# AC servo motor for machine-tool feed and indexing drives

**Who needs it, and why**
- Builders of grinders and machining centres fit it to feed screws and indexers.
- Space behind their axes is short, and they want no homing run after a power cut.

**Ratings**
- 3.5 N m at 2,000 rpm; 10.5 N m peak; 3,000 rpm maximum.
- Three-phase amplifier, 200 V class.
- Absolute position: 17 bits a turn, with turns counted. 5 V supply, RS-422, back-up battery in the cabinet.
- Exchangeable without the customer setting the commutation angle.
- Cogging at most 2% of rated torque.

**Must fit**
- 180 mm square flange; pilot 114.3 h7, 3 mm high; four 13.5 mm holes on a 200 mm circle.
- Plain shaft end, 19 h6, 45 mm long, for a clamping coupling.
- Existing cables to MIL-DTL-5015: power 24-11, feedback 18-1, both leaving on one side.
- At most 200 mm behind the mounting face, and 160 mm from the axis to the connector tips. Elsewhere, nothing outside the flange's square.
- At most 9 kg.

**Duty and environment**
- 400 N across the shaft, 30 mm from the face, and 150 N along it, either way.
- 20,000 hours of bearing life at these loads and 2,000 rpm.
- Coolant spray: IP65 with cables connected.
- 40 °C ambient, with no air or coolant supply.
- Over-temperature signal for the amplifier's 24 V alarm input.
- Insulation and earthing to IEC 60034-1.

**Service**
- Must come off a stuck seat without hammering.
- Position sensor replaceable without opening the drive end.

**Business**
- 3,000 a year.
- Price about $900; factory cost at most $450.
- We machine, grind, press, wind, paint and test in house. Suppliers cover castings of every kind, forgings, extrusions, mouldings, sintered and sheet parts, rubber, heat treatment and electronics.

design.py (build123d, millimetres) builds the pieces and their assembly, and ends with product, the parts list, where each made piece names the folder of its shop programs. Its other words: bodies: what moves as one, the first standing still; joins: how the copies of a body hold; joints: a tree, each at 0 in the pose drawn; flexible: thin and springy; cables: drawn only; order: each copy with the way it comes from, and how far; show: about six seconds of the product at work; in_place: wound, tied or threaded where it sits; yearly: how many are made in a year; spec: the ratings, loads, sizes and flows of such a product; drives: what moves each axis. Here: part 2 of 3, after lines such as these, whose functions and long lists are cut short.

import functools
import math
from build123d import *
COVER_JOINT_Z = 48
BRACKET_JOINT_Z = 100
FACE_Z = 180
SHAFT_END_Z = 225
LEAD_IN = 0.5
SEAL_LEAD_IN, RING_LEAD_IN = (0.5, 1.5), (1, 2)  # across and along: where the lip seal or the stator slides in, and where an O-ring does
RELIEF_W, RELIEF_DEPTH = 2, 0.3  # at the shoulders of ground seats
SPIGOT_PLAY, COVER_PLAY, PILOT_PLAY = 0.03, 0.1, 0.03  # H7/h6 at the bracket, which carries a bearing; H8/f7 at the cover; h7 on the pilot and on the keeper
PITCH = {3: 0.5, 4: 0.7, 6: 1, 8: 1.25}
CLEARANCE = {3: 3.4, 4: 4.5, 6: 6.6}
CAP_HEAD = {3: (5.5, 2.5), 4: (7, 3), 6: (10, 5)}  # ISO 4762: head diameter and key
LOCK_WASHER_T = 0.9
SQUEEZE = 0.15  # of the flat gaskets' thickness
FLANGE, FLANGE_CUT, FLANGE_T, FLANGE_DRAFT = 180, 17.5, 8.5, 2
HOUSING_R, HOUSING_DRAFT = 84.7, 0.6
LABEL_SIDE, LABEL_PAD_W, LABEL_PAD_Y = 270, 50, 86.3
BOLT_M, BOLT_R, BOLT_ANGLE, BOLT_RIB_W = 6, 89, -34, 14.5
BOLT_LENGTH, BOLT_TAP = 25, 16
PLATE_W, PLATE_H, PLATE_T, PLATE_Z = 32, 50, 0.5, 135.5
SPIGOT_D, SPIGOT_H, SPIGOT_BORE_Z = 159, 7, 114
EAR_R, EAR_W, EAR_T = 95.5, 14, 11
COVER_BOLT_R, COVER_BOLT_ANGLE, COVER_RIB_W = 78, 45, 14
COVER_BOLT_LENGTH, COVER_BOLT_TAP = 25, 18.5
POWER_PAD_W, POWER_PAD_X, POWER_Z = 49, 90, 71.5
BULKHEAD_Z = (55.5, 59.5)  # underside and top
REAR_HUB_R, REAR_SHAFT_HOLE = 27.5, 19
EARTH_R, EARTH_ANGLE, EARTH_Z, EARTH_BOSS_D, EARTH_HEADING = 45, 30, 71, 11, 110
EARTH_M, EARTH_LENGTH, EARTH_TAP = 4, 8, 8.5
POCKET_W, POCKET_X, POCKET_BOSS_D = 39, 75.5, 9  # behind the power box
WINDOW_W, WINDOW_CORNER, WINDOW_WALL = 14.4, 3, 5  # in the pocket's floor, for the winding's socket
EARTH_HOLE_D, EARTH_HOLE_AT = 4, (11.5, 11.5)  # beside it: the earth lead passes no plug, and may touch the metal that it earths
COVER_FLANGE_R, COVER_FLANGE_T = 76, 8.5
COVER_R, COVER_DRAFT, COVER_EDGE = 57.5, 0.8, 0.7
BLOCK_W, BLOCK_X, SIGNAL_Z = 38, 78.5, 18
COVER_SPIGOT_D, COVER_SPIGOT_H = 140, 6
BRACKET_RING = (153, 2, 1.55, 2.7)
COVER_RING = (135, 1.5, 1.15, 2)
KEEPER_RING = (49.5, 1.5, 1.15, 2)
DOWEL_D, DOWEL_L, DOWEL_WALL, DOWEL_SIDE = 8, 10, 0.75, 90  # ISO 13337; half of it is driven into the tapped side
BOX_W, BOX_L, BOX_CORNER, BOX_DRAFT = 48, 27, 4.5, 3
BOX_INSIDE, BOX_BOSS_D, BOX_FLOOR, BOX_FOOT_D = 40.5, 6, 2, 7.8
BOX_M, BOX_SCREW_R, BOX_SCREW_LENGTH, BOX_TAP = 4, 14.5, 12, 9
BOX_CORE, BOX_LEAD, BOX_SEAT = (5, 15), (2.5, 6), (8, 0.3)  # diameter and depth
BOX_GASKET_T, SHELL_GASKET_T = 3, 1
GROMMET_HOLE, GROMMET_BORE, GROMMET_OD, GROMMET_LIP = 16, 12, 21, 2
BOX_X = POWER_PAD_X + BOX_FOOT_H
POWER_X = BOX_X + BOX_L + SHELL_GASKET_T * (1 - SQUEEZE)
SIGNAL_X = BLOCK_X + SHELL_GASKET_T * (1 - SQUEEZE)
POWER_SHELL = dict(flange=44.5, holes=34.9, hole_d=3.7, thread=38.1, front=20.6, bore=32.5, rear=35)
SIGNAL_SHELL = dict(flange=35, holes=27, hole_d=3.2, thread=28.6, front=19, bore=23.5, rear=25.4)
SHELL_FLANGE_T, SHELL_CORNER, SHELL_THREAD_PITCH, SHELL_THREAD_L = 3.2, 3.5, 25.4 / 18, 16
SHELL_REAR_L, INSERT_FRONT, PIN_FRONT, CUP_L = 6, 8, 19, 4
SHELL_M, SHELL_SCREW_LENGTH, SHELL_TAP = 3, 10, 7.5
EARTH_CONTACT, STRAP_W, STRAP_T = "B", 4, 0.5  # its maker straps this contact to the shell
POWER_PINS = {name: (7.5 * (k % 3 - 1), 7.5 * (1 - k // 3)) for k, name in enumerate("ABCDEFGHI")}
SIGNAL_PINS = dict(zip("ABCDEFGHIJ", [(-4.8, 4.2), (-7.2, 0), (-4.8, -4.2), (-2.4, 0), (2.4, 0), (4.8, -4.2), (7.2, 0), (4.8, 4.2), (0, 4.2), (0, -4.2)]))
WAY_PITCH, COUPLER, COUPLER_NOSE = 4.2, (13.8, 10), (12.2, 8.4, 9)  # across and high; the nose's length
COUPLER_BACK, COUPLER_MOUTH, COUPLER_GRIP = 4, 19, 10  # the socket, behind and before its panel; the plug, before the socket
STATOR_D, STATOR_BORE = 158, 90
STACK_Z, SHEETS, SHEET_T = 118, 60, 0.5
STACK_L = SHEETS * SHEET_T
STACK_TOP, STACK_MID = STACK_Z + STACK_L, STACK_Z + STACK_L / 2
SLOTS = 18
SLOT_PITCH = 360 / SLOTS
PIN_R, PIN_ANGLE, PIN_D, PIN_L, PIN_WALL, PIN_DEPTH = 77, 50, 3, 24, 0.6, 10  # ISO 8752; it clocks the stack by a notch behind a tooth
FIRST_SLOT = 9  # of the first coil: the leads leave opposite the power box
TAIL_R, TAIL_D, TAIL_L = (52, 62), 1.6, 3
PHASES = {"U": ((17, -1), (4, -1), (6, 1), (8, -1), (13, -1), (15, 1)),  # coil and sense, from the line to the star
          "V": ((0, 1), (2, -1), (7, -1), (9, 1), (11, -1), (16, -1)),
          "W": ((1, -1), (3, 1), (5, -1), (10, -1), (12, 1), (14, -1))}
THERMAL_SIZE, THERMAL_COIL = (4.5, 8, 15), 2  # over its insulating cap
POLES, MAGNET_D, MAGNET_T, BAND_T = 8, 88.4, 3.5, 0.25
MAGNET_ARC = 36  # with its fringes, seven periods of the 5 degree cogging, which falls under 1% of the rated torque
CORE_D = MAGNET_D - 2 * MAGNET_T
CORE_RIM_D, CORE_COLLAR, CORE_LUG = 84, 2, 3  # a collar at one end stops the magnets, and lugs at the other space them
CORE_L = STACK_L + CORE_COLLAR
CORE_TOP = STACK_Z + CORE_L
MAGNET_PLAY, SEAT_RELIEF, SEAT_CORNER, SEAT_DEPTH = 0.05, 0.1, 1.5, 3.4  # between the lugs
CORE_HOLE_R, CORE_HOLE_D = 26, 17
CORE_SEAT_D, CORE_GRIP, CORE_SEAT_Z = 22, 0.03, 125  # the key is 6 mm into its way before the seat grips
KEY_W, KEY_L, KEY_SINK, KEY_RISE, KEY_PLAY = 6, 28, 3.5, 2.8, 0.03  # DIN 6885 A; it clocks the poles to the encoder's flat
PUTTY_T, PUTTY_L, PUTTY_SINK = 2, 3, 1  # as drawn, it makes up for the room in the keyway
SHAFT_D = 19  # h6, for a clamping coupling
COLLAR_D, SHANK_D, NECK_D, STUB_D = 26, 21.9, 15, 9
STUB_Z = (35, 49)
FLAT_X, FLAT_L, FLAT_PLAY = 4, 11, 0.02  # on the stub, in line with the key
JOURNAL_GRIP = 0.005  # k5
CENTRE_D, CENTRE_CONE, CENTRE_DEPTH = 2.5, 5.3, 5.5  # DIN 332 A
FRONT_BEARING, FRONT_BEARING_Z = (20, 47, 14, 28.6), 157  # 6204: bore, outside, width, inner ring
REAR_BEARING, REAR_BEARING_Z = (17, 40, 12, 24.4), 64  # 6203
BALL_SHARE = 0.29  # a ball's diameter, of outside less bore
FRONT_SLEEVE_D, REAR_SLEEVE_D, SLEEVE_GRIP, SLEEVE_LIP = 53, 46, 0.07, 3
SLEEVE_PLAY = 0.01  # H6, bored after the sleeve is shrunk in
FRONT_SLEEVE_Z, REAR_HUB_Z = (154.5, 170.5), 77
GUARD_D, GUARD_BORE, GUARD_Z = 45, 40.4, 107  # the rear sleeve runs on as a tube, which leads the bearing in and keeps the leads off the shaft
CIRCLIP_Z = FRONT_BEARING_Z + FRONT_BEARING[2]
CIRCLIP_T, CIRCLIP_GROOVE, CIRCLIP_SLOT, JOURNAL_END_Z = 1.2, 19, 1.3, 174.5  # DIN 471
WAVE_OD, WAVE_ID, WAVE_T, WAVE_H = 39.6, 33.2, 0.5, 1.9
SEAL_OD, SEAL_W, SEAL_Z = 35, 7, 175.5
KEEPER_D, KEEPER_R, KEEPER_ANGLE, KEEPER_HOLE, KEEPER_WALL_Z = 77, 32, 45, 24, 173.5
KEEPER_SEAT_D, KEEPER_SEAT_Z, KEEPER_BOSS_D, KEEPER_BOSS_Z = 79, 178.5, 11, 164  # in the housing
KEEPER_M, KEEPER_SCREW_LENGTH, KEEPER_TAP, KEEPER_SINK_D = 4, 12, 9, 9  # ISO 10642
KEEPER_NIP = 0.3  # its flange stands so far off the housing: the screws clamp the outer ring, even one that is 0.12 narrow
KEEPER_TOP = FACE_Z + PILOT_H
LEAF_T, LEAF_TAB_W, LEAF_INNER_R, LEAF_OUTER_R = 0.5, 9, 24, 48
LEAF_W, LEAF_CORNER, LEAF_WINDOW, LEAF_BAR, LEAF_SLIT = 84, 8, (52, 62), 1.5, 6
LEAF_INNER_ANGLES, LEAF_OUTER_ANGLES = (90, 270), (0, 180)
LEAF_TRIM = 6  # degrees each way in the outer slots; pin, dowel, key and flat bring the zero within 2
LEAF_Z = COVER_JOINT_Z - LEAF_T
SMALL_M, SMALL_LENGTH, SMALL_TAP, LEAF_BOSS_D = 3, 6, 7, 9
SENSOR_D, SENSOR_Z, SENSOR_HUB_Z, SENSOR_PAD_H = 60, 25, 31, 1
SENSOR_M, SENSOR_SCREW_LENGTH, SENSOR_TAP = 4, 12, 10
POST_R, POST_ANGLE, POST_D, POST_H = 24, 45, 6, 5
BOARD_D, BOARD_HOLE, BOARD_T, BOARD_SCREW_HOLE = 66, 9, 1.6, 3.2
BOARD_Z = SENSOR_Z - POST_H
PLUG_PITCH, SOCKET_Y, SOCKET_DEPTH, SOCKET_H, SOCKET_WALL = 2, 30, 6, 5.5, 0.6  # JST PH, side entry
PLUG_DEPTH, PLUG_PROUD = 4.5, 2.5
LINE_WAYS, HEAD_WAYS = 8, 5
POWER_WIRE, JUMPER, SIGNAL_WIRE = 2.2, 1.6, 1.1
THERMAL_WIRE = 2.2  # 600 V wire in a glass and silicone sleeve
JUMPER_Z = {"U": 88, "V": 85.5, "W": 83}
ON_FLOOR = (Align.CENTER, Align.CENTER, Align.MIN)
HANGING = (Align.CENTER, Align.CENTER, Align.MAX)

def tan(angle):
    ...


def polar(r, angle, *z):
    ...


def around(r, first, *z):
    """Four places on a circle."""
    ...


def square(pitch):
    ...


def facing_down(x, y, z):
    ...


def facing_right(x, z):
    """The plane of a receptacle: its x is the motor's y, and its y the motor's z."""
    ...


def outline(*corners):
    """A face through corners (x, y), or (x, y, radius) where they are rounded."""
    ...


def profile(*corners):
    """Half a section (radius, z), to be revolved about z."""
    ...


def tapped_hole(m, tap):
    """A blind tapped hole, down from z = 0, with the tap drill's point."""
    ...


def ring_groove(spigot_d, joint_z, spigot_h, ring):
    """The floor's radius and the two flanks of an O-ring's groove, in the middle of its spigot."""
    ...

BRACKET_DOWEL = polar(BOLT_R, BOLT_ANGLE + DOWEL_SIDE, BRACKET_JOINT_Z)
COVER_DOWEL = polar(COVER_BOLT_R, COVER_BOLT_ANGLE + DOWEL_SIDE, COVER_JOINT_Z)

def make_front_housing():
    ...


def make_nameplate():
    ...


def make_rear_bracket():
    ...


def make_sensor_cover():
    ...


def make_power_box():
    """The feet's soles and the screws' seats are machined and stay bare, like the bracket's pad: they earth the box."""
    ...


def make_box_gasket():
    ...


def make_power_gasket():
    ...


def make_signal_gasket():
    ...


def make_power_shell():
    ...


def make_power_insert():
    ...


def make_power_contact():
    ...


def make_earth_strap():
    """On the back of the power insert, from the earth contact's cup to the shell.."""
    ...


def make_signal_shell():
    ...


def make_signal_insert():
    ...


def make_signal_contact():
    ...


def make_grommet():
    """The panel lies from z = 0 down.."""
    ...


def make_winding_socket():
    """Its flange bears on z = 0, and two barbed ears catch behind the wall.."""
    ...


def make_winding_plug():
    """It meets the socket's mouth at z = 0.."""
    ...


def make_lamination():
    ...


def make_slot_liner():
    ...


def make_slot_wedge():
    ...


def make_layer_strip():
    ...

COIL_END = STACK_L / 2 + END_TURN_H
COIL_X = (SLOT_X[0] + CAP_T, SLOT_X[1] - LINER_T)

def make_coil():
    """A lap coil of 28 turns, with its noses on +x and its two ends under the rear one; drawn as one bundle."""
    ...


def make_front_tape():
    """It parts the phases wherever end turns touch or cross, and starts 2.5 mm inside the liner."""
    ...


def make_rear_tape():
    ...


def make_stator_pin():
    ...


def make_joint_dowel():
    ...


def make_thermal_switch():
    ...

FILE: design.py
# ---------------------------------------------------------------- rotor
def shaft_steps():
    """From the sensor's end up: diameter, where it starts, where it ends."""
    rear_end = REAR_BEARING_Z + REAR_BEARING[2]
    return [(STUB_D - 0.01, *STUB_Z), (NECK_D, STUB_Z[1], REAR_BEARING_Z - 1), (REAR_BEARING[0] + JOURNAL_GRIP, REAR_BEARING_Z - 1, rear_end),
            (SHANK_D, rear_end, CORE_SEAT_Z), (CORE_SEAT_D + CORE_GRIP, CORE_SEAT_Z, CORE_TOP), (COLLAR_D, CORE_TOP, FRONT_BEARING_Z),
            (FRONT_BEARING[0] + JOURNAL_GRIP, FRONT_BEARING_Z, JOURNAL_END_Z), (SHAFT_D - 0.01, JOURNAL_END_Z, SHAFT_END_Z)]


def shaft_grooves():
    """Floor diameter, from, to: a relief at each ground shoulder, and the circlip's groove."""
    stub, _, rear, _, seat, _, front, _ = shaft_steps()
    return [*[(round(d - 2 * RELIEF_DEPTH, 1), end - RELIEF_W, end) for d, _, end in (stub, rear, seat)],
            (round(front[0] - 2 * RELIEF_DEPTH, 1), front[1], front[1] + RELIEF_W), (CIRCLIP_GROOVE, CIRCLIP_Z, CIRCLIP_Z + CIRCLIP_SLOT)]


def shaft_line():
    """The shaft's outline (radius, z) without its grooves; every step is chamfered toward the nearer end."""
    line = []
    for d, z0, z1 in shaft_steps():
        edge = 0.3 if d in (SHANK_D, NECK_D) else LEAD_IN
        if z0 == CORE_SEAT_Z:  # the shank leads the core, and rises to its seat in a cone
            line += [(d / 2, z0 + edge)]
        else:
            line += [(d / 2 - edge, z0), (d / 2, z0 + edge)] if z0 <= CORE_TOP else [(d / 2, z0)]
        line += [(d / 2, z1 - edge), (d / 2 - edge, z1)] if z1 > CORE_TOP else [(d / 2, z1)]
    return line


def make_shaft():
    cone = CENTRE_CONE / 2 / tan(30)
    with BuildPart() as shaft:
        revolve(profile((0, STUB_Z[0]), *shaft_line(), (0, SHAFT_END_Z)), Axis.Z)
        for d, z0, z1 in shaft_grooves():
            revolve(profile((d / 2, z0), (COLLAR_D, z0), (COLLAR_D, z1), (d / 2, z1)), Axis.Z, mode=Mode.SUBTRACT)
        with Locations((0, 0, SHAFT_END_Z), facing_down(0, 0, STUB_Z[0])):  # centres for turning and grinding
            Cone(0, CENTRE_CONE / 2, cone, align=HANGING, mode=Mode.SUBTRACT)
        with Locations((0, 0, SHAFT_END_Z)):
            Hole(CENTRE_D / 2, CENTRE_DEPTH)
        with Locations(facing_down(0, 0, STUB_Z[0])):
            add(tapped_hole(SENSOR_M, SENSOR_TAP), mode=Mode.SUBTRACT)
        with BuildSketch(facing_right(CORE_SEAT_D / 2 - KEY_SINK, STACK_MID)):  # the core's key
            SlotOverall(KEY_L, KEY_W, rotation=90)
        extrude(amount=KEY_W, mode=Mode.SUBTRACT)
        with Locations((FLAT_X, 0, STUB_Z[0])):  # the encoder's flat
            Box(STUB_D, STUB_D, FLAT_L, align=(Align.MIN, Align.CENTER, Align.MIN), mode=Mode.SUBTRACT)
    return shaft.part


def make_core_key():
    with BuildPart() as key:
        with BuildSketch():
            SlotOverall(KEY_L, KEY_W)
        extrude(amount=KEY_W)
        chamfer(key.edges().filter_by(Plane.XY), 0.3)
    return key.part


SEAT_R = CORE_D / 2 - SEAT_RELIEF
SEAT_ANGLE = MAGNET_ARC / 2 - math.degrees(math.asin((SEAT_CORNER - MAGNET_PLAY) / SEAT_R))  # of the reliefs for the magnet's edges


def magnet_seat():
    """The gap between two lugs, about +x."""
    with BuildSketch(mode=Mode.PRIVATE) as seat:
        ends = [(Vector(polar(SEAT_R, side * SEAT_ANGLE)), Vector(polar(MAGNET_T, side * MAGNET_ARC / 2))) for side in (1, -1)]
        (a, out_a), (b, out_b) = ends
        add(outline(*[(p.X, p.Y) for p in (a, a + out_a, Vector(STATOR_BORE / 2, 0), b + out_b, b)]))
        Circle(SEAT_R, mode=Mode.SUBTRACT)
        for root, out in ends:
            SlotCenterPoint(root + out / 2, root, 2 * SEAT_CORNER)
    return seat.sketch


def core_line():
    """The core's outside (radius, z), from the collar's end."""
    rim, seat = CORE_RIM_D / 2, CORE_D / 2
    return [(rim - LEAD_IN, CORE_L), (rim, CORE_L - LEAD_IN), (rim, STACK_L), (seat, STACK_L), (seat, CORE_LUG), (rim, CORE_LUG), (rim, LEAD_IN), (rim - LEAD_IN, 0)]


def make_rotor_core():
    """. A hole under the middle of each pole, where the rim carries least flux, cuts the inertia; its mouths take the balancing putty."""
    bore = CORE_SEAT_D / 2
    with BuildPart() as core:
        revolve(profile(*core_line(), (bore + LEAD_IN, 0), (bore, LEAD_IN), (bore, CORE_L - LEAD_IN), (bore + LEAD_IN, CORE_L)), Axis.Z)
        with BuildSketch():
            with PolarLocations(0, POLES, 180 / POLES):
                add(magnet_seat())
        extrude(amount=SEAT_DEPTH, mode=Mode.SUBTRACT)
        with PolarLocations(CORE_HOLE_R, POLES, 180 / POLES):
            Hole(CORE_HOLE_D / 2)
        Box(bore + KEY_RISE, KEY_W + KEY_PLAY, CORE_L, align=(Align.MIN, Align.CENTER, Align.MIN), mode=Mode.SUBTRACT)
    return core.part


def make_balance_putty():
    """A dab on the outer wall of a hole in the core, where turning presses it home. The balancing machine sets its place and mass for each rotor."""
    with BuildPart() as putty:
        with Locations((CORE_HOLE_R, 0)):
            Cylinder(CORE_HOLE_D / 2, PUTTY_L, align=ON_FLOOR)
        split(bisect_by=Plane.YZ.offset(CORE_HOLE_R + CORE_HOLE_D / 2 - PUTTY_T), keep=Keep.TOP)
    return putty.part


def make_magnet():
    with BuildPart() as magnet:
        section = profile((CORE_D / 2, 0), (MAGNET_D / 2, 0), (MAGNET_D / 2, STACK_L), (CORE_D / 2, STACK_L))
        revolve(section.rotate(Axis.Z, -MAGNET_ARC / 2), Axis.Z, MAGNET_ARC)
    return magnet.part


def make_magnet_band():
    with BuildPart() as band:
        with BuildSketch():
            Circle(MAGNET_D / 2 + BAND_T)
            Circle(MAGNET_D / 2, mode=Mode.SUBTRACT)
        extrude(amount=STACK_L)
    return band.part


# ---------------------------------------------------------------- bearings and what holds them
def ball_track(bore, outside, width, play=0):
    """The room that the balls sweep, in section."""
    with BuildSketch(Plane.XZ, mode=Mode.PRIVATE) as track:
        with Locations(((bore + outside) / 4, width / 2)):
            Circle(BALL_SHARE * (outside - bore) / 2 + play)
    return track.sketch


def inner_ring(bore, outside, width, land):
    with BuildPart() as ring:
        revolve(profile((bore / 2, 0, 0.6), (land / 2, 0), (land / 2, width), (bore / 2, width, 0.6)), Axis.Z)
        revolve(ball_track(bore, outside, width, 0.03), Axis.Z, mode=Mode.SUBTRACT)
    return ring.part


def outer_ring(bore, outside, width, land):
    """With its two seals, which lie a little below the ring's faces; balls and cage are one ring."""
    seal, rim, r = land / 2 + 0.3, outside / 2 - 3.4, outside / 2
    with BuildPart() as ring:
        revolve(profile((seal, 0.3), (rim, 0.3), (rim, 0), (r, 0, 0.6), (r, width, 0.6), (rim, width), (rim, width - 0.3), (seal, width - 0.3)), Axis.Z)
        revolve(ball_track(bore, outside, width), Axis.Z)
    return ring.part


def make_front_inner_ring():
    return inner_ring(*FRONT_BEARING)


def make_front_outer_ring():
    return outer_ring(*FRONT_BEARING)


def make_rear_inner_ring():
    return inner_ring(*REAR_BEARING)


def make_rear_outer_ring():
    return outer_ring(*REAR_BEARING)


FRONT_SLEEVE = dict(outside=FRONT_SLEEVE_D + SLEEVE_GRIP, seat=FRONT_BEARING[1] + SLEEVE_PLAY, hole=FRONT_BEARING[1] - 2 * SLEEVE_LIP,
                    floor=FRONT_BEARING_Z - FRONT_SLEEVE_Z[0], height=FRONT_SLEEVE_Z[1] - FRONT_SLEEVE_Z[0])
REAR_SLEEVE = dict(outside=REAR_SLEEVE_D + SLEEVE_GRIP, seat=REAR_BEARING[1] + SLEEVE_PLAY, hole=WAVE_ID - 1.2,
                   floor=REAR_BEARING_Z - WAVE_H - BULKHEAD_Z[1], height=REAR_HUB_Z - BULKHEAD_Z[1], guard=GUARD_Z - REAR_HUB_Z)


def sleeve_lines(outside, seat, hole, floor, height, guard=0):
    """A sleeve's outside and inside (radius, z), each from its mouth down."""
    r, s, top = outside / 2, seat / 2, height + guard
    if guard:
        outer = [(GUARD_D / 2 - LEAD_IN, top), (GUARD_D / 2, top - LEAD_IN), (GUARD_D / 2, height + LEAD_IN), (r, height)]
        inner = [(GUARD_BORE / 2 + 2 * LEAD_IN, top), (GUARD_BORE / 2, top - 2 * LEAD_IN), (GUARD_BORE / 2, height + LEAD_IN)]
    else:
        outer, inner = [(r, top)], [(s + LEAD_IN, top)]
    return [*outer, (r, LEAD_IN), (r - LEAD_IN, 0)], [*inner, (s, height - LEAD_IN), (s, floor), (hole / 2, floor), (hole / 2, 0)]


def bearing_sleeve(**sizes):
    """A steel seat that is shrunk into the aluminium and then bored true to it; its lip lies on z = 0."""
    outer, inner = sleeve_lines(**sizes)
    with BuildPart() as sleeve:
        revolve(profile(*outer, *inner[::-1]), Axis.Z)
    return sleeve.part


def make_front_sleeve():
    return bearing_sleeve(**FRONT_SLEEVE)


def make_rear_sleeve():
    return bearing_sleeve(**REAR_SLEEVE)


KEEPER_UNDER = KEEPER_SEAT_Z + KEEPER_NIP
KEEPER_GROOVE = ring_groove(FRONT_SLEEVE_D, CIRCLIP_Z, KEEPER_SEAT_Z - RING_LEAD_IN[1] - CIRCLIP_Z, KEEPER_RING)


def keeper_lines():
    """The keeper (radius, z): its outside from the nose up, the room in its nose, and the seal's bore from the top down."""
    spigot, rim, room, seal = (FRONT_SLEEVE_D - PILOT_PLAY) / 2, KEEPER_D / 2, FRONT_SLEEVE["hole"] / 2, SEAL_OD / 2
    return ([(spigot - LEAD_IN, CIRCLIP_Z), (spigot, CIRCLIP_Z + LEAD_IN), (spigot, KEEPER_UNDER), (rim, KEEPER_UNDER), (rim, KEEPER_TOP - LEAD_IN), (rim - LEAD_IN, KEEPER_TOP)],
            [(room, CIRCLIP_Z), (room, KEEPER_WALL_Z), (KEEPER_HOLE / 2, KEEPER_WALL_Z)],
            [(seal + SEAL_LEAD_IN[0], KEEPER_TOP), (seal, KEEPER_TOP - SEAL_LEAD_IN[1]), (seal, SEAL_Z), (KEEPER_HOLE / 2, SEAL_Z)])


def make_bearing_keeper():
    """A cap in the flange's recess. Its spigot centres it in the housing's bore, its nose clamps the front bearing's outer ring, and it carries the lip seal."""
    (outside, room, seal), (floor, low, high) = keeper_lines(), KEEPER_GROOVE
    with BuildPart() as keeper:
        revolve(profile(*outside, *seal, *room[::-1]), Axis.Z)
        revolve(profile((floor, low), (KEEPER_R, low), (KEEPER_R, high), (floor, high)), Axis.Z, mode=Mode.SUBTRACT)
        with Locations(*around(KEEPER_R, KEEPER_ANGLE, KEEPER_TOP)):
            CounterSinkHole(CLEARANCE[KEEPER_M] / 2, KEEPER_SINK_D / 2, KEEPER_TOP - KEEPER_UNDER, 90)
    return keeper.part


def make_circlip():
    inner, lug, back, gap, hole = CIRCLIP_GROOVE / 2, 4, 2.6, 3.6, 2
    across = (gap + lug) / 2
    with BuildPart() as clip:
        with BuildSketch() as flat:
            with Locations((0, 0.2 * back)):  # the ring thins toward its lugs
                Circle(inner + 0.8 * back)
            with Locations((-across, -0.6 * inner), (across, -0.6 * inner)):
                Rectangle(lug, inner + lug, align=(Align.CENTER, Align.MAX))
            Circle(inner + lug, mode=Mode.INTERSECT)
            Circle(inner, mode=Mode.SUBTRACT)
            Rectangle(gap, inner + 2 * lug, align=(Align.CENTER, Align.MAX), mode=Mode.SUBTRACT)
            fillet(flat.vertices(), 0.4)
            with Locations(*[(x, -math.sqrt((inner + lug - hole) ** 2 - across**2)) for x in (-across, across)]):
                Circle(hole / 2, mode=Mode.SUBTRACT)
        extrude(amount=CIRCLIP_T)
    return clip.part


def make_wave_washer():
    wave = (WAVE_H - WAVE_T) / 2
    rims = [Edge.make_spline([polar(d / 2, a, wave + wave * math.cos(math.radians(3 * a))) for a in range(0, 360, 10)], periodic=True) for d in (WAVE_ID, WAVE_OD)]
    with BuildPart() as washer:
        extrude(Face.make_surface_from_curves(*rims), amount=WAVE_T, dir=(0, 0, 1))
    return washer.part


def make_oil_seal():
    """The air side lies on z = 0; lip and garter spring face +z."""
    r, room, w = SHAFT_D / 2, (SEAL_OD - SHAFT_D) / 2, SEAL_W
    case = [(0.93, 0), (1, 0.1), (1, 0.9), (0.93, 1), (0.76, 1), (0.72, 0.95), (0.72, 0.28)]
    lip = [(0.3, 0.28), (0.25, 0.42), (0.3, 0.56), (0.3, 0.76), (0.36, 0.8), (0.36, 0.88), (0.3, 0.95), (0.23, 0.95), (0, 0.72), (0.205, 0.28), (0.22, 0)]
    with BuildPart() as seal:
        with BuildSketch(Plane.XZ):
            add(outline(*[(r + a * room, b * w) for a, b in case], *[(r + a * w, b * w) for a, b in lip]))
            with Locations((r + 0.34 * w, 0.66 * w)):
                Circle(0.07 * w)
        revolve(axis=Axis.Z)
    return seal.part


def o_ring(spigot_d, ring):
    """As it lies stretched on its groove's floor."""
    _, cord, depth, _ = ring
    with BuildPart() as stretched:
        Torus(spigot_d / 2 - depth + cord / 2, cord / 2)
    return stretched.part


def make_bracket_o_ring():
    return o_ring(SPIGOT_D, BRACKET_RING)


def make_cover_o_ring():
    return o_ring(COVER_SPIGOT_D, COVER_RING)


def make_keeper_o_ring():
    return o_ring(FRONT_SLEEVE_D, KEEPER_RING)


# ---------------------------------------------------------------- sensor
def leaf_outline():
    """A frame that hangs on two thin bars along y and carries the sensor on two along x.

    It gives 120 N/mm across the shaft, so that 0.05 mm of run-out costs the sensor's bearings 6 N, and holds 2,900 N m a radian in turning.
    """
    with BuildSketch(mode=Mode.PRIVATE) as leaf:
        RectangleRounded(2 * LEAF_OUTER_R + LEAF_BAR, LEAF_W, LEAF_CORNER)
        with BuildSketch(mode=Mode.PRIVATE) as openings:
            Rectangle(*LEAF_WINDOW)
            with PolarLocations(LEAF_INNER_R, len(LEAF_INNER_ANGLES), LEAF_INNER_ANGLES[0]):
                Rectangle(LEAF_BAR, LEAF_WINDOW[0], mode=Mode.SUBTRACT)
            with PolarLocations(LEAF_OUTER_R - (LEAF_BAR + LEAF_SLIT) / 2, len(LEAF_OUTER_ANGLES), LEAF_OUTER_ANGLES[0]):
                Rectangle(LEAF_SLIT, LEAF_WINDOW[1])
            fillet(openings.vertices(), 1)
        add(openings.sketch, mode=Mode.SUBTRACT)
        with PolarLocations(LEAF_INNER_R, len(LEAF_INNER_ANGLES), LEAF_INNER_ANGLES[0]):
            Circle(LEAF_TAB_W / 2)
            Circle(CLEARANCE[SMALL_M] / 2, mode=Mode.SUBTRACT)
        for angle in LEAF_OUTER_ANGLES:
            trim = Edge.make_circle(LEAF_OUTER_R, start_angle=angle - LEAF_TRIM, end_angle=angle + LEAF_TRIM)
            SlotArc(trim, LEAF_TAB_W)
            SlotArc(trim, CLEARANCE[SMALL_M], mode=Mode.SUBTRACT)
    return leaf.sketch


def make_leaf_spring():
    with BuildPart() as leaf:
        extrude(leaf_outline(), amount=LEAF_T)
    return leaf.part


def make_sensor_body():
    """The fixed part of the bought head: lamp, mask, turn counter and two small bearings. Two pads keep the leaf's bars clear of it."""
    top, pads = LEAF_Z - SENSOR_PAD_H, [polar(LEAF_INNER_R, angle, LEAF_Z) for angle in LEAF_INNER_ANGLES]
    with BuildPart() as body:
        revolve(profile((BOARD_HOLE / 2, SENSOR_Z), (SENSOR_D / 2, SENSOR_Z, 1), (SENSOR_D / 2, top, 1), (NECK_D / 2 + 0.05, top),
                        (NECK_D / 2 + 0.05, SENSOR_HUB_Z - 0.5), (BOARD_HOLE / 2, SENSOR_HUB_Z - 0.5)), Axis.Z)
        with Locations(*around(POST_R, POST_ANGLE, SENSOR_Z)):
            Cylinder(POST_D / 2, POST_H, align=HANGING)
        with Locations(*pads):
            Cylinder(LEAF_TAB_W / 2 - 0.5, SENSOR_PAD_H, align=HANGING)
        with Locations(*[facing_down(*p) for p in around(POST_R, POST_ANGLE, BOARD_Z)], *pads):
            add(tapped_hole(SMALL_M, SMALL_TAP), mode=Mode.SUBTRACT)
    return body.part


def make_sensor_hub():
    """The turning part of the head, which carries its code disc; the flat in its bore lies at the disc's zero."""
    bore, hole, (end, shoulder) = STUB_D / 2, CLEARANCE[SENSOR_M] / 2, STUB_Z
    with BuildPart() as hub:
        revolve(profile((hole, SENSOR_HUB_Z), (NECK_D / 2, SENSOR_HUB_Z), (NECK_D / 2, shoulder), (bore + LEAD_IN, shoulder), (bore, shoulder - LEAD_IN),
                        (bore, end - 0.5), (hole, end - 0.5)), Axis.Z)
        flat, top = FLAT_X + FLAT_PLAY, end + FLAT_L - 0.5
        extrude(profile((flat, end - 1), (bore + 1, end - 1), (bore + 1, top), (bore, top), (flat, top - 1)), amount=bore - 1, both=True)
    return hub.part


def make_sensor_board():
    with BuildPart() as board:
        with BuildSketch():
            Circle(BOARD_D / 2)
            Circle(BOARD_HOLE / 2, mode=Mode.SUBTRACT)
            with Locations(*around(POST_R, POST_ANGLE)):
                Circle(BOARD_SCREW_HOLE / 2, mode=Mode.SUBTRACT)
        extrude(amount=BOARD_T)
    return board.part


def plug_section(ways):
    """What goes into the socket, with the rib that keys it; the mouth's plane is XZ."""
    with BuildSketch(Plane.XZ, mode=Mode.PRIVATE) as section:
        with Locations((0, SOCKET_WALL)):
            Rectangle(PLUG_PITCH * (ways + 1) - 0.2, SOCKET_H - 3 * SOCKET_WALL, align=(Align.CENTER, Align.MIN))
            Rectangle(PLUG_PITCH * 2, SOCKET_H - 2 * SOCKET_WALL, align=(Align.CENTER, Align.MIN))
    return section.sketch


def board_socket(ways):
    """It lies on z = 0 with its mouth at y = 0, open to +y."""
    with BuildPart() as socket:
        Box(PLUG_PITCH * (ways + 2), SOCKET_DEPTH, SOCKET_H, align=(Align.CENTER, Align.MAX, Align.MIN))
        extrude(plug_section(ways), amount=PLUG_DEPTH, mode=Mode.SUBTRACT)
    return socket.part


def lead_plug(ways):
    with BuildPart() as plug:
        extrude(plug_section(ways), amount=PLUG_DEPTH)
        with Locations((0, 0, SOCKET_WALL)):
            Box(PLUG_PITCH * (ways + 2), PLUG_PROUD, SOCKET_H - 2 * SOCKET_WALL, align=(Align.CENTER, Align.MIN, Align.MIN))
    return plug.part


def make_line_socket():
    return board_socket(LINE_WAYS)


def make_line_plug():
    return lead_plug(LINE_WAYS)


def make_head_socket():
    return board_socket(HEAD_WAYS)


def make_head_plug():
    return lead_plug(HEAD_WAYS)


# ---------------------------------------------------------------- screws, washers and the earth terminal
def cap_screw(m, length, knurls=0):
    head, key = CAP_HEAD[m]
    tip, edge = 0.6 * PITCH[m], m / 12
    with BuildPart() as screw:
        revolve(profile((0, -length), (m / 2 - tip, -length), (m / 2, tip - length), (m / 2, 0), (head / 2, 0), (head / 2, m - edge), (head / 2 - edge, m), (0, m)), Axis.Z)
        with BuildSketch(Plane.XY.offset(m)):
            RegularPolygon(key / 2, 6, major_radius=False)
        extrude(amount=-0.55 * m, mode=Mode.SUBTRACT)
        if knurls:
            with BuildSketch(Plane.XY.offset(m)):
                with PolarLocations(head / 2, knurls):
                    Rectangle(0.3, 0.3, rotation=45)
            extrude(amount=1 - m, mode=Mode.SUBTRACT)
    return screw.part


def pan_screw(length):
    """ISO 7045 M3."""
    with BuildPart() as screw:
        revolve(profile((0, -length), (1.15, -length), (1.5, 0.35 - length), (1.5, 0), (2.8, 0), (2.8, 2.4, 1.4), (0, 2.4)), Axis.Z)
        with BuildSketch(Plane.XY.offset(2.4)):
            Rectangle(3, 0.7)
            Rectangle(0.7, 3)
        extrude(amount=-1.5, mode=Mode.SUBTRACT)
    return screw.part


def make_bracket_bolt():
    return cap_screw(BOLT_M, BOLT_LENGTH, knurls=36)


def make_cover_bolt():
    return cap_screw(BOLT_M, COVER_BOLT_LENGTH, knurls=36)


def make_keeper_screw():
    """ISO 10642 M4; the top of its head lies on z = 0."""
    r, head, tip, length = KEEPER_M / 2, 1.12 * KEEPER_M, 0.6 * PITCH[KEEPER_M], KEEPER_SCREW_LENGTH
    with BuildPart() as screw:
        revolve(profile((0, -length), (r - tip, -length), (r, tip - length), (r, r - head), (head, 0), (0, 0)), Axis.Z)
        with BuildSketch():
            RegularPolygon(1.25, 6, major_radius=False)
        extrude(amount=-1.6, mode=Mode.SUBTRACT)
    return screw.part


def make_box_screw():
    return cap_screw(BOX_M, BOX_SCREW_LENGTH)


def make_hub_screw():
    return cap_screw(SENSOR_M, SENSOR_SCREW_LENGTH)


def make_earth_screw():
    return cap_screw(EARTH_M, EARTH_LENGTH)


def make_receptacle_screw():
    """ISO 7380 M3."""
    length, rim, flat, top = SHELL_SCREW_LENGTH, 2.85, 1.2, 1.65
    with BuildPart() as screw:
        with BuildSketch(Plane.XZ):
            with BuildLine():
                Polyline((flat, top), (0, top), (0, -length), (1.15, -length), (1.5, 0.35 - length), (1.5, 0), (rim, 0), (rim, 0.3))
                RadiusArc((rim, 0.3), (flat, top), -3)
            make_face()
        revolve(axis=Axis.Z)
        with BuildSketch(Plane.XY.offset(top)):
            RegularPolygon(1, 6, major_radius=False)
        extrude(amount=-1.1, mode=Mode.SUBTRACT)
    return screw.part


def make_sensor_screw():
    return pan_screw(SMALL_LENGTH)


def make_lock_washer():
    """DIN 127 B for M4, as it lies under the tightened screw.."""
    with BuildPart() as washer:
        with BuildSketch():
            Circle(3.8)
            Circle(2.05, mode=Mode.SUBTRACT)
            Rectangle(4, 0.4, align=(Align.MIN, Align.CENTER), mode=Mode.SUBTRACT)
        extrude(amount=LOCK_WASHER_T)
    return washer.part


TERMINAL_T, TERMINAL_BARREL, TERMINAL_REACH = 0.8, 4, 11.8


def make_earth_terminal():
    """A crimp ring for M4."""
    with BuildPart() as terminal:
        with BuildSketch():
            Circle(4.25)
            Rectangle(TERMINAL_REACH - 4.2, 3.4, align=(Align.MIN, Align.CENTER))
            Circle(2.15, mode=Mode.SUBTRACT)
        extrude(amount=TERMINAL_T)
        with BuildSketch(facing_right(TERMINAL_REACH, TERMINAL_BARREL / 2)):
            Circle(TERMINAL_BARREL / 2)
            Circle(TERMINAL_BARREL / 2 - TERMINAL_T, mode=Mode.SUBTRACT)
        extrude(amount=-4.8)
    return terminal.part


# ---------------------------------------------------------------- where the pieces lie
def turned(angle, z=0):
    return Location((0, 0, z), (0, 0, angle))


def on_right(x, z, at=(0, 0)):
    return facing_right(x, z).location * Pos(*at)


SLOT_ANGLES = [(FIRST_SLOT + k) % SLOTS * SLOT_PITCH for k in range(SLOTS)]
SLOT_PLACES = [turned(angle, STACK_MID) for angle in SLOT_ANGLES]
PUTTY_PLACES = [turned(side * 180 / POLES, z) for z in (STACK_Z + PUTTY_SINK, CORE_TOP - PUTTY_SINK - PUTTY_L) for side in (1, -1)]
BOX_SEAT_X = BOX_X + BOX_FLOOR - BOX_SEAT[1]
PLATE_Y = LABEL_PAD_Y - (FACE_Z - FLANGE_T - PLATE_Z) * tan(HOUSING_DRAFT)
EARTH_PLACE = Location(polar(EARTH_R, EARTH_ANGLE, EARTH_Z), (0, 0, EARTH_HEADING))
THERMAL_PLACE = SLOT_PLACES[THERMAL_COIL] * Pos(COIL_X[1], 0, -COIL_END)
BOARD_PLACE = Location((0, 0, BOARD_Z), (0, 180, 0))  # its parts face the cover's floor
LINE_PLACE = BOARD_PLACE * Pos(0, SOCKET_Y, BOARD_T)
HEAD_PLACE = BOARD_PLACE * Rot(0, 0, 180) * Pos(0, SOCKET_Y, BOARD_T)


# ---------------------------------------------------------------- wiring
UP, DOWN, RIGHT, LEFT, BACK, FRONT = (0, 0, 1), (0, 0, -1), (1, 0, 0), (-1, 0, 0), (0, 1, 0), (0, -1, 0)
TAIL_Z = STACK_MID - COIL_END - TAIL_L
PLUG_X = POCKET_X - COUPLER_MOUTH - COUPLER_GRIP
LOOP_R = REAR_HUB_R + 10.5  # the stator's leads are laced in a loop round the hub, which lets the bracket come 60 mm off for the plug
WAYS = {"D": (-1, -1), "E": (0, -1), "F": (1, -1), "A": (-1, 1), EARTH_CONTACT: (0, 1), "C": (1, 1)}  # each contact's column and row; the earth's way stays empty


def wire(d, colour, *points):
    return {"d": d, "finish": f"{colour} plastic", "through": [["frame", [round(v, 2) for v in at], [round(v, 3) for v in way]] for at, way in points]}


def coil_end(coil, sense, leaving):
    """Radius and angle of the end at which the current enters or leaves a coil."""
    return TAIL_R[(sense > 0) == leaving], SLOT_ANGLES[coil]


def jumper(start, end, z, colour):
    """A sleeved link from one coil's end to another's, laced under the rear end turns."""
    turn, r = (end[1] - start[1]) % 360, sum(TAIL_R) / 2
    count = int(turn // SLOT_PITCH)
    angles = [start[1] + (k + 0.5) * turn / count for k in range(count)]
    return wire(JUMPER, colour, (polar(*start, TAIL_Z), DOWN), *[(polar(r, a, z), polar(1, a + 90, 0)) for a in angles], (polar(*end, TAIL_Z), UP))


def lane(x, contact):
    column, row = WAYS[contact]
    return x, column * WAY_PITCH, POWER_Z + row * WAY_PITCH / 2


def to_winding_plug(contact, angle):
    """Round the hub from that angle, and into the back of the plug."""
    r, z = LOOP_R - (POWER_WIRE + 0.3) * WAYS[contact][0], lane(0, contact)[2]
    return *[(polar(r, a, z), polar(1, a + 90, 0)) for a in range(340, int(angle), -20)[::-1]], (lane(PLUG_X, contact), RIGHT)


def to_power_contact(contact):
    """Through the grommet to a solder cup."""
    y, z = POWER_PINS[contact]
    return ((lane(BOX_X - GROMMET_LIP, contact), RIGHT), (lane(BOX_X + BOX_FLOOR + GROMMET_LIP, contact), RIGHT),
            ((POWER_X - SHELL_REAR_L - CUP_L, y, POWER_Z + z), RIGHT))

def power_wires():
    wires, stars = [], []
    for (phase, coils), contact, colour in zip(PHASES.items(), "FED", ("red", "white", "black")):
        r, angle = coil_end(*coils[0], False)
        wires.append(wire(POWER_WIRE, colour, (polar(r, angle, TAIL_Z), DOWN), (polar(r, angle, JUMPER_Z["W"]), DOWN), *to_winding_plug(contact, angle + 30)))
        wires.append(wire(POWER_WIRE, colour, (lane(POCKET_X + COUPLER_BACK, contact), RIGHT), *to_power_contact(contact)))
        wires += [jumper(coil_end(*a, True), coil_end(*b, False), JUMPER_Z[phase], colour) for a, b in zip(coils, coils[1:])]
        stars.append(coil_end(*coils[-1], True))
    stars.sort(key=lambda end: (end[1] - SLOT_ANGLES[0]) % 360)
    wires += [jumper(a, b, JUMPER_Z["V"], "yellow") for a, b in zip(stars, stars[1:])]
    barrel = (EARTH_PLACE * Pos(TERMINAL_REACH - 1, 0, TERMINAL_BARREL / 2)).position
    loop = ((EARTH_R - 1, 44, barrel.Z), RIGHT), ((EARTH_R + 9, 32, barrel.Z + 2), FRONT)  # the longest lead
    hole = [((x, EARTH_HOLE_AT[0], POWER_Z + EARTH_HOLE_AT[1]), RIGHT) for x in (POCKET_X - WINDOW_WALL - 2, POCKET_X)]
    wires.append(wire(POWER_WIRE, "green", (barrel, polar(1, EARTH_HEADING, 0)), *loop, *hole, *to_power_contact(EARTH_CONTACT)))
    for contact, side in (("C", -1), ("A", 1)):
        lead, angle = (THERMAL_PLACE * Pos(THERMAL_SIZE[0] / 2 - 1, 1.5 * side, 0)).position, SLOT_ANGLES[THERMAL_COIL]
        under = polar(sum(TAIL_R) / 2, angle + 8 + 2 * side, JUMPER_Z["W"] - 5), polar(1, angle + 150, 0)
        wires.append(wire(THERMAL_WIRE, "blue", (lead, DOWN), under, *to_winding_plug(contact, angle + 50)))
        wires.append(wire(THERMAL_WIRE, "blue", (lane(POCKET_X + COUPLER_BACK, contact), RIGHT), *to_power_contact(contact)))
    return wires


def plug_way(place, ways, k):
    return (place * Pos((k - (ways - 1) / 2) * PLUG_PITCH, PLUG_PROUD, SOCKET_H / 2)).position


def signal_wires():
    wires = []
    for k, (contact, colour) in enumerate(zip("BACDEFHG", ("red", "black", "pink", "purple", "green", "yellow", "brown", "blue"))):
        start, (y, z) = plug_way(LINE_PLACE, LINE_WAYS, k), SIGNAL_PINS[contact]
        r, level = BOARD_D / 2 + 11 + 1.3 * (k // 2), start.Z + 1.3 * (k % 2)  # the long way round the board, so that the cover comes off before the plug
        loop = [(polar(r, a, level), polar(1, a + 90, 0)) for a in range(120, 360, 40)]
        wires.append(wire(SIGNAL_WIRE, colour, (start, BACK), *loop, ((COVER_R - 3, y, SIGNAL_Z + z), RIGHT), ((SIGNAL_X - SHELL_REAR_L - CUP_L, y, SIGNAL_Z + z), RIGHT)))
    for k, colour in enumerate(("red", "black", "pink", "green", "brown")):
        end = plug_way(HEAD_PLACE, HEAD_WAYS, k)
        start = (end.X, -math.sqrt(SENSOR_D**2 / 4 - end.X**2), SENSOR_HUB_Z)
        wires.append(wire(SIGNAL_WIRE, colour, (start, FRONT), ((end.X, end.Y - 8, (start[2] + end.Z) / 2), DOWN), (end, BACK)))
    return wires


def copies(piece, last, first=1):
    return [f"{piece}-{k}" for k in range(first, last + 1)]


def put(names, way, travel):
    return {"put": [names] if isinstance(names, str) else names, "from": way, "travel": travel}


def small_thread(at, way):
    return {"male": False, "d": SMALL_M, "pitch": PITCH[SMALL_M], "from": at, "to": [*at[:2], at[2] + way * SMALL_TAP]}


if __name__ == "__main__":
    lamination, liner, strip, wedge, coil, magnet = make_lamination(), make_slot_liner(), make_layer_strip(), make_slot_wedge(), make_coil(), make_magnet()
    front_tape, rear_tape, putty, dowel, lock_washer = make_front_tape(), make_rear_tape(), make_balance_putty(), make_joint_dowel(), make_lock_washer()
    bracket_bolt, cover_bolt, keeper_screw, box_screw = make_bracket_bolt(), make_cover_bolt(), make_keeper_screw(), make_box_screw()
    receptacle_screw, sensor_screw, power_contact, signal_contact = make_receptacle_screw(), make_sensor_screw(), make_power_contact(), make_signal_contact()
    assembly = Compound(children=[
        Location() * make_front_housing(),  # Front housing-1
        Location() * make_rear_bracket(),  # Rear bracket-1
        Location() * make_sensor_cover(),  # Sensor cover-1
        Location((0, -PLATE_Y, PLATE_Z), (90 + HOUSING_DRAFT, 0, 0)) * make_nameplate(),  # Nameplate-1
        *[facing_down(*p) * bracket_bolt for p in around(BOLT_R, BOLT_ANGLE, BRACKET_JOINT_Z - EAR_T)],  # Bracket bolt
        *[facing_down(*p) * cover_bolt for p in around(COVER_BOLT_R, COVER_BOLT_ANGLE, COVER_JOINT_Z - COVER_FLANGE_T)],  # Cover bolt
        Pos(0, 0, BRACKET_JOINT_Z + SPIGOT_H / 2) * make_bracket_o_ring(),  # Bracket O-ring-1
        Pos(0, 0, COVER_JOINT_Z + COVER_SPIGOT_H / 2) * make_cover_o_ring(),  # Cover O-ring-1
        *[Pos(x, y, z + DOWEL_L / 2) * dowel for x, y, z in (BRACKET_DOWEL, COVER_DOWEL)],  # Joint dowel

        *[Pos(0, 0, STACK_Z + k * SHEET_T) * lamination for k in range(SHEETS)],  # Stator lamination
        *[place * liner for place in SLOT_PLACES],  # Slot liner
        *[place * strip for place in SLOT_PLACES],  # Layer strip
        *[place * wedge for place in SLOT_PLACES],  # Slot wedge
        *[place * coil for place in SLOT_PLACES],  # Stator coil
        *[place * front_tape for place in SLOT_PLACES],  # Front phase tape
        *[place * rear_tape for place in SLOT_PLACES],  # Rear phase tape
        THERMAL_PLACE * make_thermal_switch(),  # Thermal switch-1
        Pos(*polar(PIN_R, PIN_ANGLE, STACK_TOP + PIN_DEPTH)) * make_stator_pin(),  # Stator pin-1

        Location() * make_shaft(),  # Shaft-1
        on_right(CORE_SEAT_D / 2 - KEY_SINK, STACK_MID) * Rot(0, 0, 90) * make_core_key(),  # Core key-1
        Pos(0, 0, STACK_Z) * make_rotor_core(),  # Rotor core-1
        *[turned((k + 0.5) * 360 / POLES, STACK_Z) * magnet for k in range(POLES)],  # Rotor magnet
        Pos(0, 0, STACK_Z) * make_magnet_band(),  # Magnet band-1
        *[place * putty for place in PUTTY_PLACES],  # Balance putty

        Pos(0, 0, FRONT_SLEEVE_Z[0]) * make_front_sleeve(),  # Front sleeve-1
        Pos(0, 0, FRONT_BEARING_Z) * make_front_inner_ring(),  # Front bearing inner ring-1
        Pos(0, 0, FRONT_BEARING_Z) * make_front_outer_ring(),  # Front bearing outer ring-1
        Pos(0, 0, CIRCLIP_Z) * make_circlip(),  # Circlip-1
        Location() * make_bearing_keeper(),  # Bearing keeper-1
        Pos(0, 0, sum(KEEPER_GROOVE[1:]) / 2) * make_keeper_o_ring(),  # Keeper O-ring-1
        *[Pos(*p) * keeper_screw for p in around(KEEPER_R, KEEPER_ANGLE, KEEPER_TOP)],  # Keeper screw
        Pos(0, 0, SEAL_Z) * make_oil_seal(),  # Oil seal-1
        Pos(0, 0, BULKHEAD_Z[1]) * make_rear_sleeve(),  # Rear sleeve-1
        Pos(0, 0, REAR_BEARING_Z) * make_rear_inner_ring(),  # Rear bearing inner ring-1
        Pos(0, 0, REAR_BEARING_Z) * make_rear_outer_ring(),  # Rear bearing outer ring-1
        Pos(0, 0, REAR_BEARING_Z - WAVE_H) * make_wave_washer(),  # Wave washer-1

        EARTH_PLACE * make_earth_terminal(),  # Earth terminal-1
        EARTH_PLACE * Pos(0, 0, TERMINAL_T) * lock_washer,  # Lock washer-1
        EARTH_PLACE * Pos(0, 0, TERMINAL_T + LOCK_WASHER_T) * make_earth_screw(),  # Earth screw-1
        on_right(POCKET_X, POWER_Z) * make_winding_socket(),  # Winding socket-1
        on_right(POCKET_X - COUPLER_MOUTH, POWER_Z) * make_winding_plug(),  # Winding plug-1
        on_right(POWER_PAD_X - BOX_GASKET_T * SQUEEZE / 2, POWER_Z) * make_box_gasket(),  # Box gasket-1
        on_right(BOX_X, POWER_Z) * make_power_box(),  # Power box-1
        on_right(BOX_X + BOX_FLOOR, POWER_Z) * make_grommet(),  # Grommet-1
        *[on_right(BOX_SEAT_X + LOCK_WASHER_T, POWER_Z, p) * box_screw for p in around(BOX_SCREW_R, 0)],  # Box screw
        on_right(BOX_X + BOX_L - SHELL_GASKET_T * SQUEEZE / 2, POWER_Z) * make_power_gasket(),  # Power gasket-1
        on_right(POWER_X, POWER_Z) * make_power_shell(),  # Power receptacle shell-1
        on_right(POWER_X, POWER_Z) * make_power_insert(),  # Power receptacle insert-1
        on_right(POWER_X, POWER_Z) * make_earth_strap(),  # Power receptacle earth strap-1
        *[on_right(POWER_X, POWER_Z, p) * power_contact for p in POWER_PINS.values()],  # Power contact
        *[on_right(POWER_X + SHELL_FLANGE_T, POWER_Z, p) * receptacle_screw for p in square(POWER_SHELL["holes"])],  # Receptacle screw

        Location() * make_sensor_body(),  # Encoder body-1
        Location() * make_sensor_hub(),  # Encoder hub-1
        facing_down(0, 0, SENSOR_HUB_Z) * lock_washer,  # Lock washer-2
        facing_down(0, 0, SENSOR_HUB_Z - LOCK_WASHER_T) * make_hub_screw(),  # Hub screw-1
        *[on_right(BOX_SEAT_X, POWER_Z, p) * lock_washer for p in around(BOX_SCREW_R, 0)],  # Lock washer
        Pos(0, 0, LEAF_Z) * make_leaf_spring(),  # Leaf spring-1
        *[Pos(*polar(LEAF_INNER_R, a, COVER_JOINT_Z)) * sensor_screw for a in LEAF_INNER_ANGLES],  # Sensor screw
        *[facing_down(*polar(LEAF_OUTER_R, a, LEAF_Z)) * sensor_screw for a in LEAF_OUTER_ANGLES],  # Sensor screw
        *[facing_down(*p) * sensor_screw for p in around(POST_R, POST_ANGLE, BOARD_Z - BOARD_T)],  # Sensor screw
        BOARD_PLACE * make_sensor_board(),  # Sensor board-1
        LINE_PLACE * make_line_socket(),  # Line socket-1
        LINE_PLACE * make_line_plug(),  # Line plug-1
        HEAD_PLACE * make_head_socket(),  # Head socket-1
        HEAD_PLACE * make_head_plug(),  # Head plug-1
        on_right(BLOCK_X - SHELL_GASKET_T * SQUEEZE / 2, SIGNAL_Z) * make_signal_gasket(),  # Signal gasket-1
        on_right(SIGNAL_X, SIGNAL_Z) * make_signal_shell(),  # Signal receptacle shell-1
        on_right(SIGNAL_X, SIGNAL_Z) * make_signal_insert(),  # Signal receptacle insert-1
        *[on_right(SIGNAL_X, SIGNAL_Z, p) * signal_contact for p in SIGNAL_PINS.values()],  # Signal contact
        *[on_right(SIGNAL_X + SHELL_FLANGE_T, SIGNAL_Z, p) * receptacle_screw for p in square(SIGNAL_SHELL["holes"])],  # Receptacle screw
    ])

BLACK = "#202225 paint"
POWER_RECEPTACLE = "sealed box receptacle MS3102 24-11P, 9 pins, earth contact strapped to the shell, 500 V, 23 A, IP67 when mated"
SIGNAL_RECEPTACLE = "sealed box receptacle MS3102 18-1P, 10 pins, 200 V, 13 A, IP67 when mated"
ENCODER = "optical absolute encoder head 60 mm, blind hollow shaft 9 mm with a flat, 17 bit, multi-turn, 5 V 0.15 A"
SHEET_COPIES = copies("Stator lamination", SHEETS)
LINERS, STRIPS, WEDGES, COILS = (copies(piece, SLOTS) for piece in ("Slot liner", "Layer strip", "Slot wedge", "Stator coil"))
FRONT_TAPES, REAR_TAPES = copies("Front phase tape", SLOTS), copies("Rear phase tape", SLOTS)
MAGNETS, PUTTIES = copies("Rotor magnet", POLES), copies("Balance putty", len(PUTTY_PLACES))
TAPE = {"bought": "polyester and glass insulating tape, class F, half lapped to 0.2, 5 kV", "material": "PET", "finish": "#e8dfc0 plastic", "grams": 0.5}
MIDDLE_SHEET = SHEET_COPIES[SHEETS // 2]

product = {
    "name": "AC servo motor, 180 mm flange, 3.5 N m, with absolute encoder",
    "yearly": 3000,
    "pieces": {
        "Front housing": {"folder": "front_housing", "material": "aluminium A356", "finish": BLACK},
        "Rear bracket": {"folder": "rear_bracket", "material": "aluminium A356", "finish": BLACK},
        "Sensor cover": {"folder": "sensor_cover", "material": "aluminium A356", "finish": BLACK},
        "Power box": {"folder": "power_box", "material": "aluminium A380", "finish": BLACK},
        "Nameplate": {"folder": "nameplate", "material": "aluminium 1050-H14", "finish": "#12bfe3 paint"},
        "Stator lamination": {"folder": "stator_lamination", "material": "electrical steel M400-50A", "finish": "grey steel"},
        "Slot liner": {"folder": "slot_liner", "material": "PET", "finish": "white plastic"},
        "Layer strip": {"folder": "layer_strip", "material": "PET", "finish": "white plastic"},
        "Slot wedge": {"folder": "slot_wedge", "material": "PET", "finish": "white plastic"},
        "Shaft": {"folder": "shaft", "material": "steel C45", "finish": "bright steel"},
        "Rotor core": {"folder": "rotor_core", "material": "steel C45", "finish": "steel"},
        "Front sleeve": {"folder": "front_sleeve", "material": "steel C45", "finish": "bright steel"},
        "Rear sleeve": {"folder": "rear_sleeve", "material": "steel C45", "finish": "bright steel"},
        "Bearing keeper": {"folder": "bearing_keeper", "material": "aluminium 6061-T6", "finish": "aluminium"},
        "Leaf spring": {"folder": "leaf_spring", "material": "stainless spring steel 301", "finish": "stainless steel"},
        "Box gasket": {"folder": "box_gasket", "material": "rubber NBR", "finish": "black rubber"},
        "Power gasket": {"folder": "power_gasket", "material": "rubber NBR", "finish": "black rubber"},
        "Signal gasket": {"folder": "signal_gasket", "material": "rubber NBR", "finish": "black rubber"},
        "Sensor board": {"folder": "sensor_board", "material": "FR4", "finish": "green plastic"},

        "Stator coil": {"bought": "enamelled copper winding wire 1.15 mm, class F, 28 turns", "material": "copper", "finish": "copper", "grams": 48},
        "Front phase tape": TAPE,
        "Rear phase tape": TAPE,
        "Thermal switch": {"bought": "winding thermal switch in a reinforced insulating cap, tested at 4 kV, with sleeved 600 V leads, opens at 130 C, 24 V 1 A",
                           "material": "PBT-GF30", "finish": "white plastic", "grams": 1.5},
        "Rotor magnet": {"bought": f"NdFeB arc magnet N35SH, 88.4 x 81.4 x 30, {MAGNET_ARC} degrees", "material": "neodymium", "finish": "nickel", "grams": 21},
        "Magnet band": {"bought": "glass fibre banding tape with epoxy, 30 x 0.25", "material": "glass fibre", "finish": "#c9b86a plastic", "grams": 4},
        "Balance putty": {"bought": "two-part epoxy balancing putty, 2 g/cm3", "material": "epoxy", "finish": "#3f6fb5 plastic", "grams": 0.09},
        "Core key": {"bought": f"parallel key DIN6885 A 6 x 6 x {KEY_L}, steel C45", "material": "steel C45", "finish": "bright steel", "grams": 7.5},
        "Stator pin": {"bought": "slotted spring pin ISO 8752 3 x 24, heavy duty, 6.32 kN", "material": "spring steel", "finish": "oiled spring steel", "grams": 0.8},
        "Joint dowel": {"bought": "slotted spring pin ISO 13337 8 x 10, light duty, 24 kN", "material": "spring steel", "finish": "oiled spring steel", "grams": 1.3},
        # Both bearings are the sealed kind, greased for life, which their names here don't say
        "Front bearing inner ring": {"bought": "BEARING 6204"},
        "Front bearing outer ring": {"bought": "BEARING 6204"},
        "Rear bearing inner ring": {"bought": "BEARING 6203"},
        "Rear bearing outer ring": {"bought": "BEARING 6203"},
        "Circlip": {"bought": "shaft circlip DIN 471 20 x 1.2, groove 19 x 1.3", "material": "spring steel", "finish": "blackened spring steel", "grams": 1.3},
        "Wave washer": {"bought": "wave spring washer for bearing 6203, 39.6 x 33.2 x 0.5, free height 3.2, 70 N at 1.9", "material": "spring steel", "finish": "bright steel", "grams": 1.4, "flexible": True},
        "Oil seal": {"bought": "rotary shaft seal 19 x 35 x 7, type A, nbr", "material": "rubber NBR", "finish": "black rubber", "grams": 10},
        "Bracket O-ring": {"bought": f"ORING {BRACKET_RING[0]}x{BRACKET_RING[1]}", "material": "rubber NBR"},
        "Cover O-ring": {"bought": f"ORING {COVER_RING[0]}x{COVER_RING[1]}", "material": "rubber NBR"},
        "Keeper O-ring": {"bought": f"ORING {KEEPER_RING[0]}x{KEEPER_RING[1]}", "material": "rubber NBR"},
        "Lock washer": {"bought": "spring lock washer M4, DIN 127 B, 4.1 x 7.6 x 0.9", "material": "spring steel", "finish": "zinc steel", "grams": 0.2},
        "Grommet": {"bought": "rubber grommet for a 16 mm hole, 16 x 12, 2 mm panel", "material": "rubber", "finish": "black rubber", "grams": 1.3, "flexible": True},
        "Winding socket": {"bought": "snap-in panel socket, 6 ways, 4.2 pitch, keyed, 600 V 13 A", "material": "PA6 V0", "finish": "white plastic", "grams": 4},
        "Winding plug": {"bought": "keyed plug with latch, 6 ways, 4.2 pitch, 600 V 13 A", "material": "PA6 V0", "finish": "white plastic", "grams": 3},
        "Earth terminal": {"bought": "crimp ring terminal M4, bare, 1.5-2.5 mm2", "material": "copper, tinned", "finish": "tin", "grams": 0.74},
        "Power receptacle shell": {"bought": POWER_RECEPTACLE, "material": "aluminium", "finish": "#565c45 paint", "grams": 26},
        "Power receptacle insert": {"bought": POWER_RECEPTACLE, "material": "bakelite", "finish": "black plastic", "grams": 16},
        "Power receptacle earth strap": {"bought": POWER_RECEPTACLE, "material": "brass", "finish": "silver", "grams": 0.2},
        "Power contact": {"bought": POWER_RECEPTACLE, "material": "brass", "finish": "silver", "grams": 1.1},
        "Signal receptacle shell": {"bought": SIGNAL_RECEPTACLE, "material": "aluminium", "finish": "#565c45 paint", "grams": 16},
        "Signal receptacle insert": {"bought": SIGNAL_RECEPTACLE, "material": "bakelite", "finish": "black plastic", "grams": 8},
        "Signal contact": {"bought": SIGNAL_RECEPTACLE, "material": "brass", "finish": "silver", "grams": 0.5},
        "Encoder body": {"bought": ENCODER, "material": "aluminium", "finish": "aluminium", "grams": 150,
                         "threads": [*[small_thread(p, 1) for p in around(POST_R, POST_ANGLE, BOARD_Z)],
                                     *[small_thread(polar(LEAF_INNER_R, a, LEAF_Z), -1) for a in LEAF_INNER_ANGLES]]},
        "Encoder hub": {"bought": ENCODER, "material": "stainless steel 303", "finish": "stainless steel", "grams": 17},
        "Line socket": {"bought": "board socket JST S8B-PH-SM4-TB, 8 ways, 2 A", "material": "PA6-GF30", "finish": "white plastic", "grams": 0.7},
        "Line plug": {"bought": "keyed plug JST PHR-8, 8 ways, 2 A", "material": "PA6", "finish": "white plastic", "grams": 0.6},
        "Head socket": {"bought": "board socket JST S5B-PH-SM4-TB, 5 ways, 2 A", "material": "PA6-GF30", "finish": "white plastic", "grams": 0.5},
        "Head plug": {"bought": "keyed plug JST PHR-5, 5 ways, 2 A", "material": "PA6", "finish": "white plastic", "grams": 0.4},
        # The earth, box and hub screws have lock washers, and they and the bracket's bolts go in dry; the others take locking compound, which no join names
        "Bracket bolt": {"bought": f"ISO4762 M{BOLT_M}x{BOLT_LENGTH}", "finish": "blackened steel"},
        "Cover bolt": {"bought": f"ISO4762 M{BOLT_M}x{COVER_BOLT_LENGTH}", "finish": "blackened steel"},
        "Keeper screw": {"bought": f"ISO10642 M{KEEPER_M}x{KEEPER_SCREW_LENGTH}", "finish": "blackened steel"},
        "Box screw": {"bought": f"ISO4762 M{BOX_M}x{BOX_SCREW_LENGTH}"},
        "Hub screw": {"bought": f"ISO4762 M{SENSOR_M}x{SENSOR_SCREW_LENGTH}"},
        "Earth screw": {"bought": f"ISO4762 M{EARTH_M}x{EARTH_LENGTH}"},
        "Receptacle screw": {"bought": f"ISO7380 M{SHELL_M}x{SHELL_SCREW_LENGTH}", "finish": "blackened steel"},
        "Sensor screw": {"bought": f"ISO7045 M{SMALL_M}x{SMALL_LENGTH}"},
    },
    "bodies": {
        "frame": ["Front housing-1"],
        "rotor": ["Shaft-1", "Core key-1", "Rotor core-1", *MAGNETS, "Magnet band-1", *PUTTIES, "Front bearing inner ring-1", "Rear bearing inner ring-1",
                  "Circlip-1", "Encoder hub-1", "Lock washer-2", "Hub screw-1"],
    },
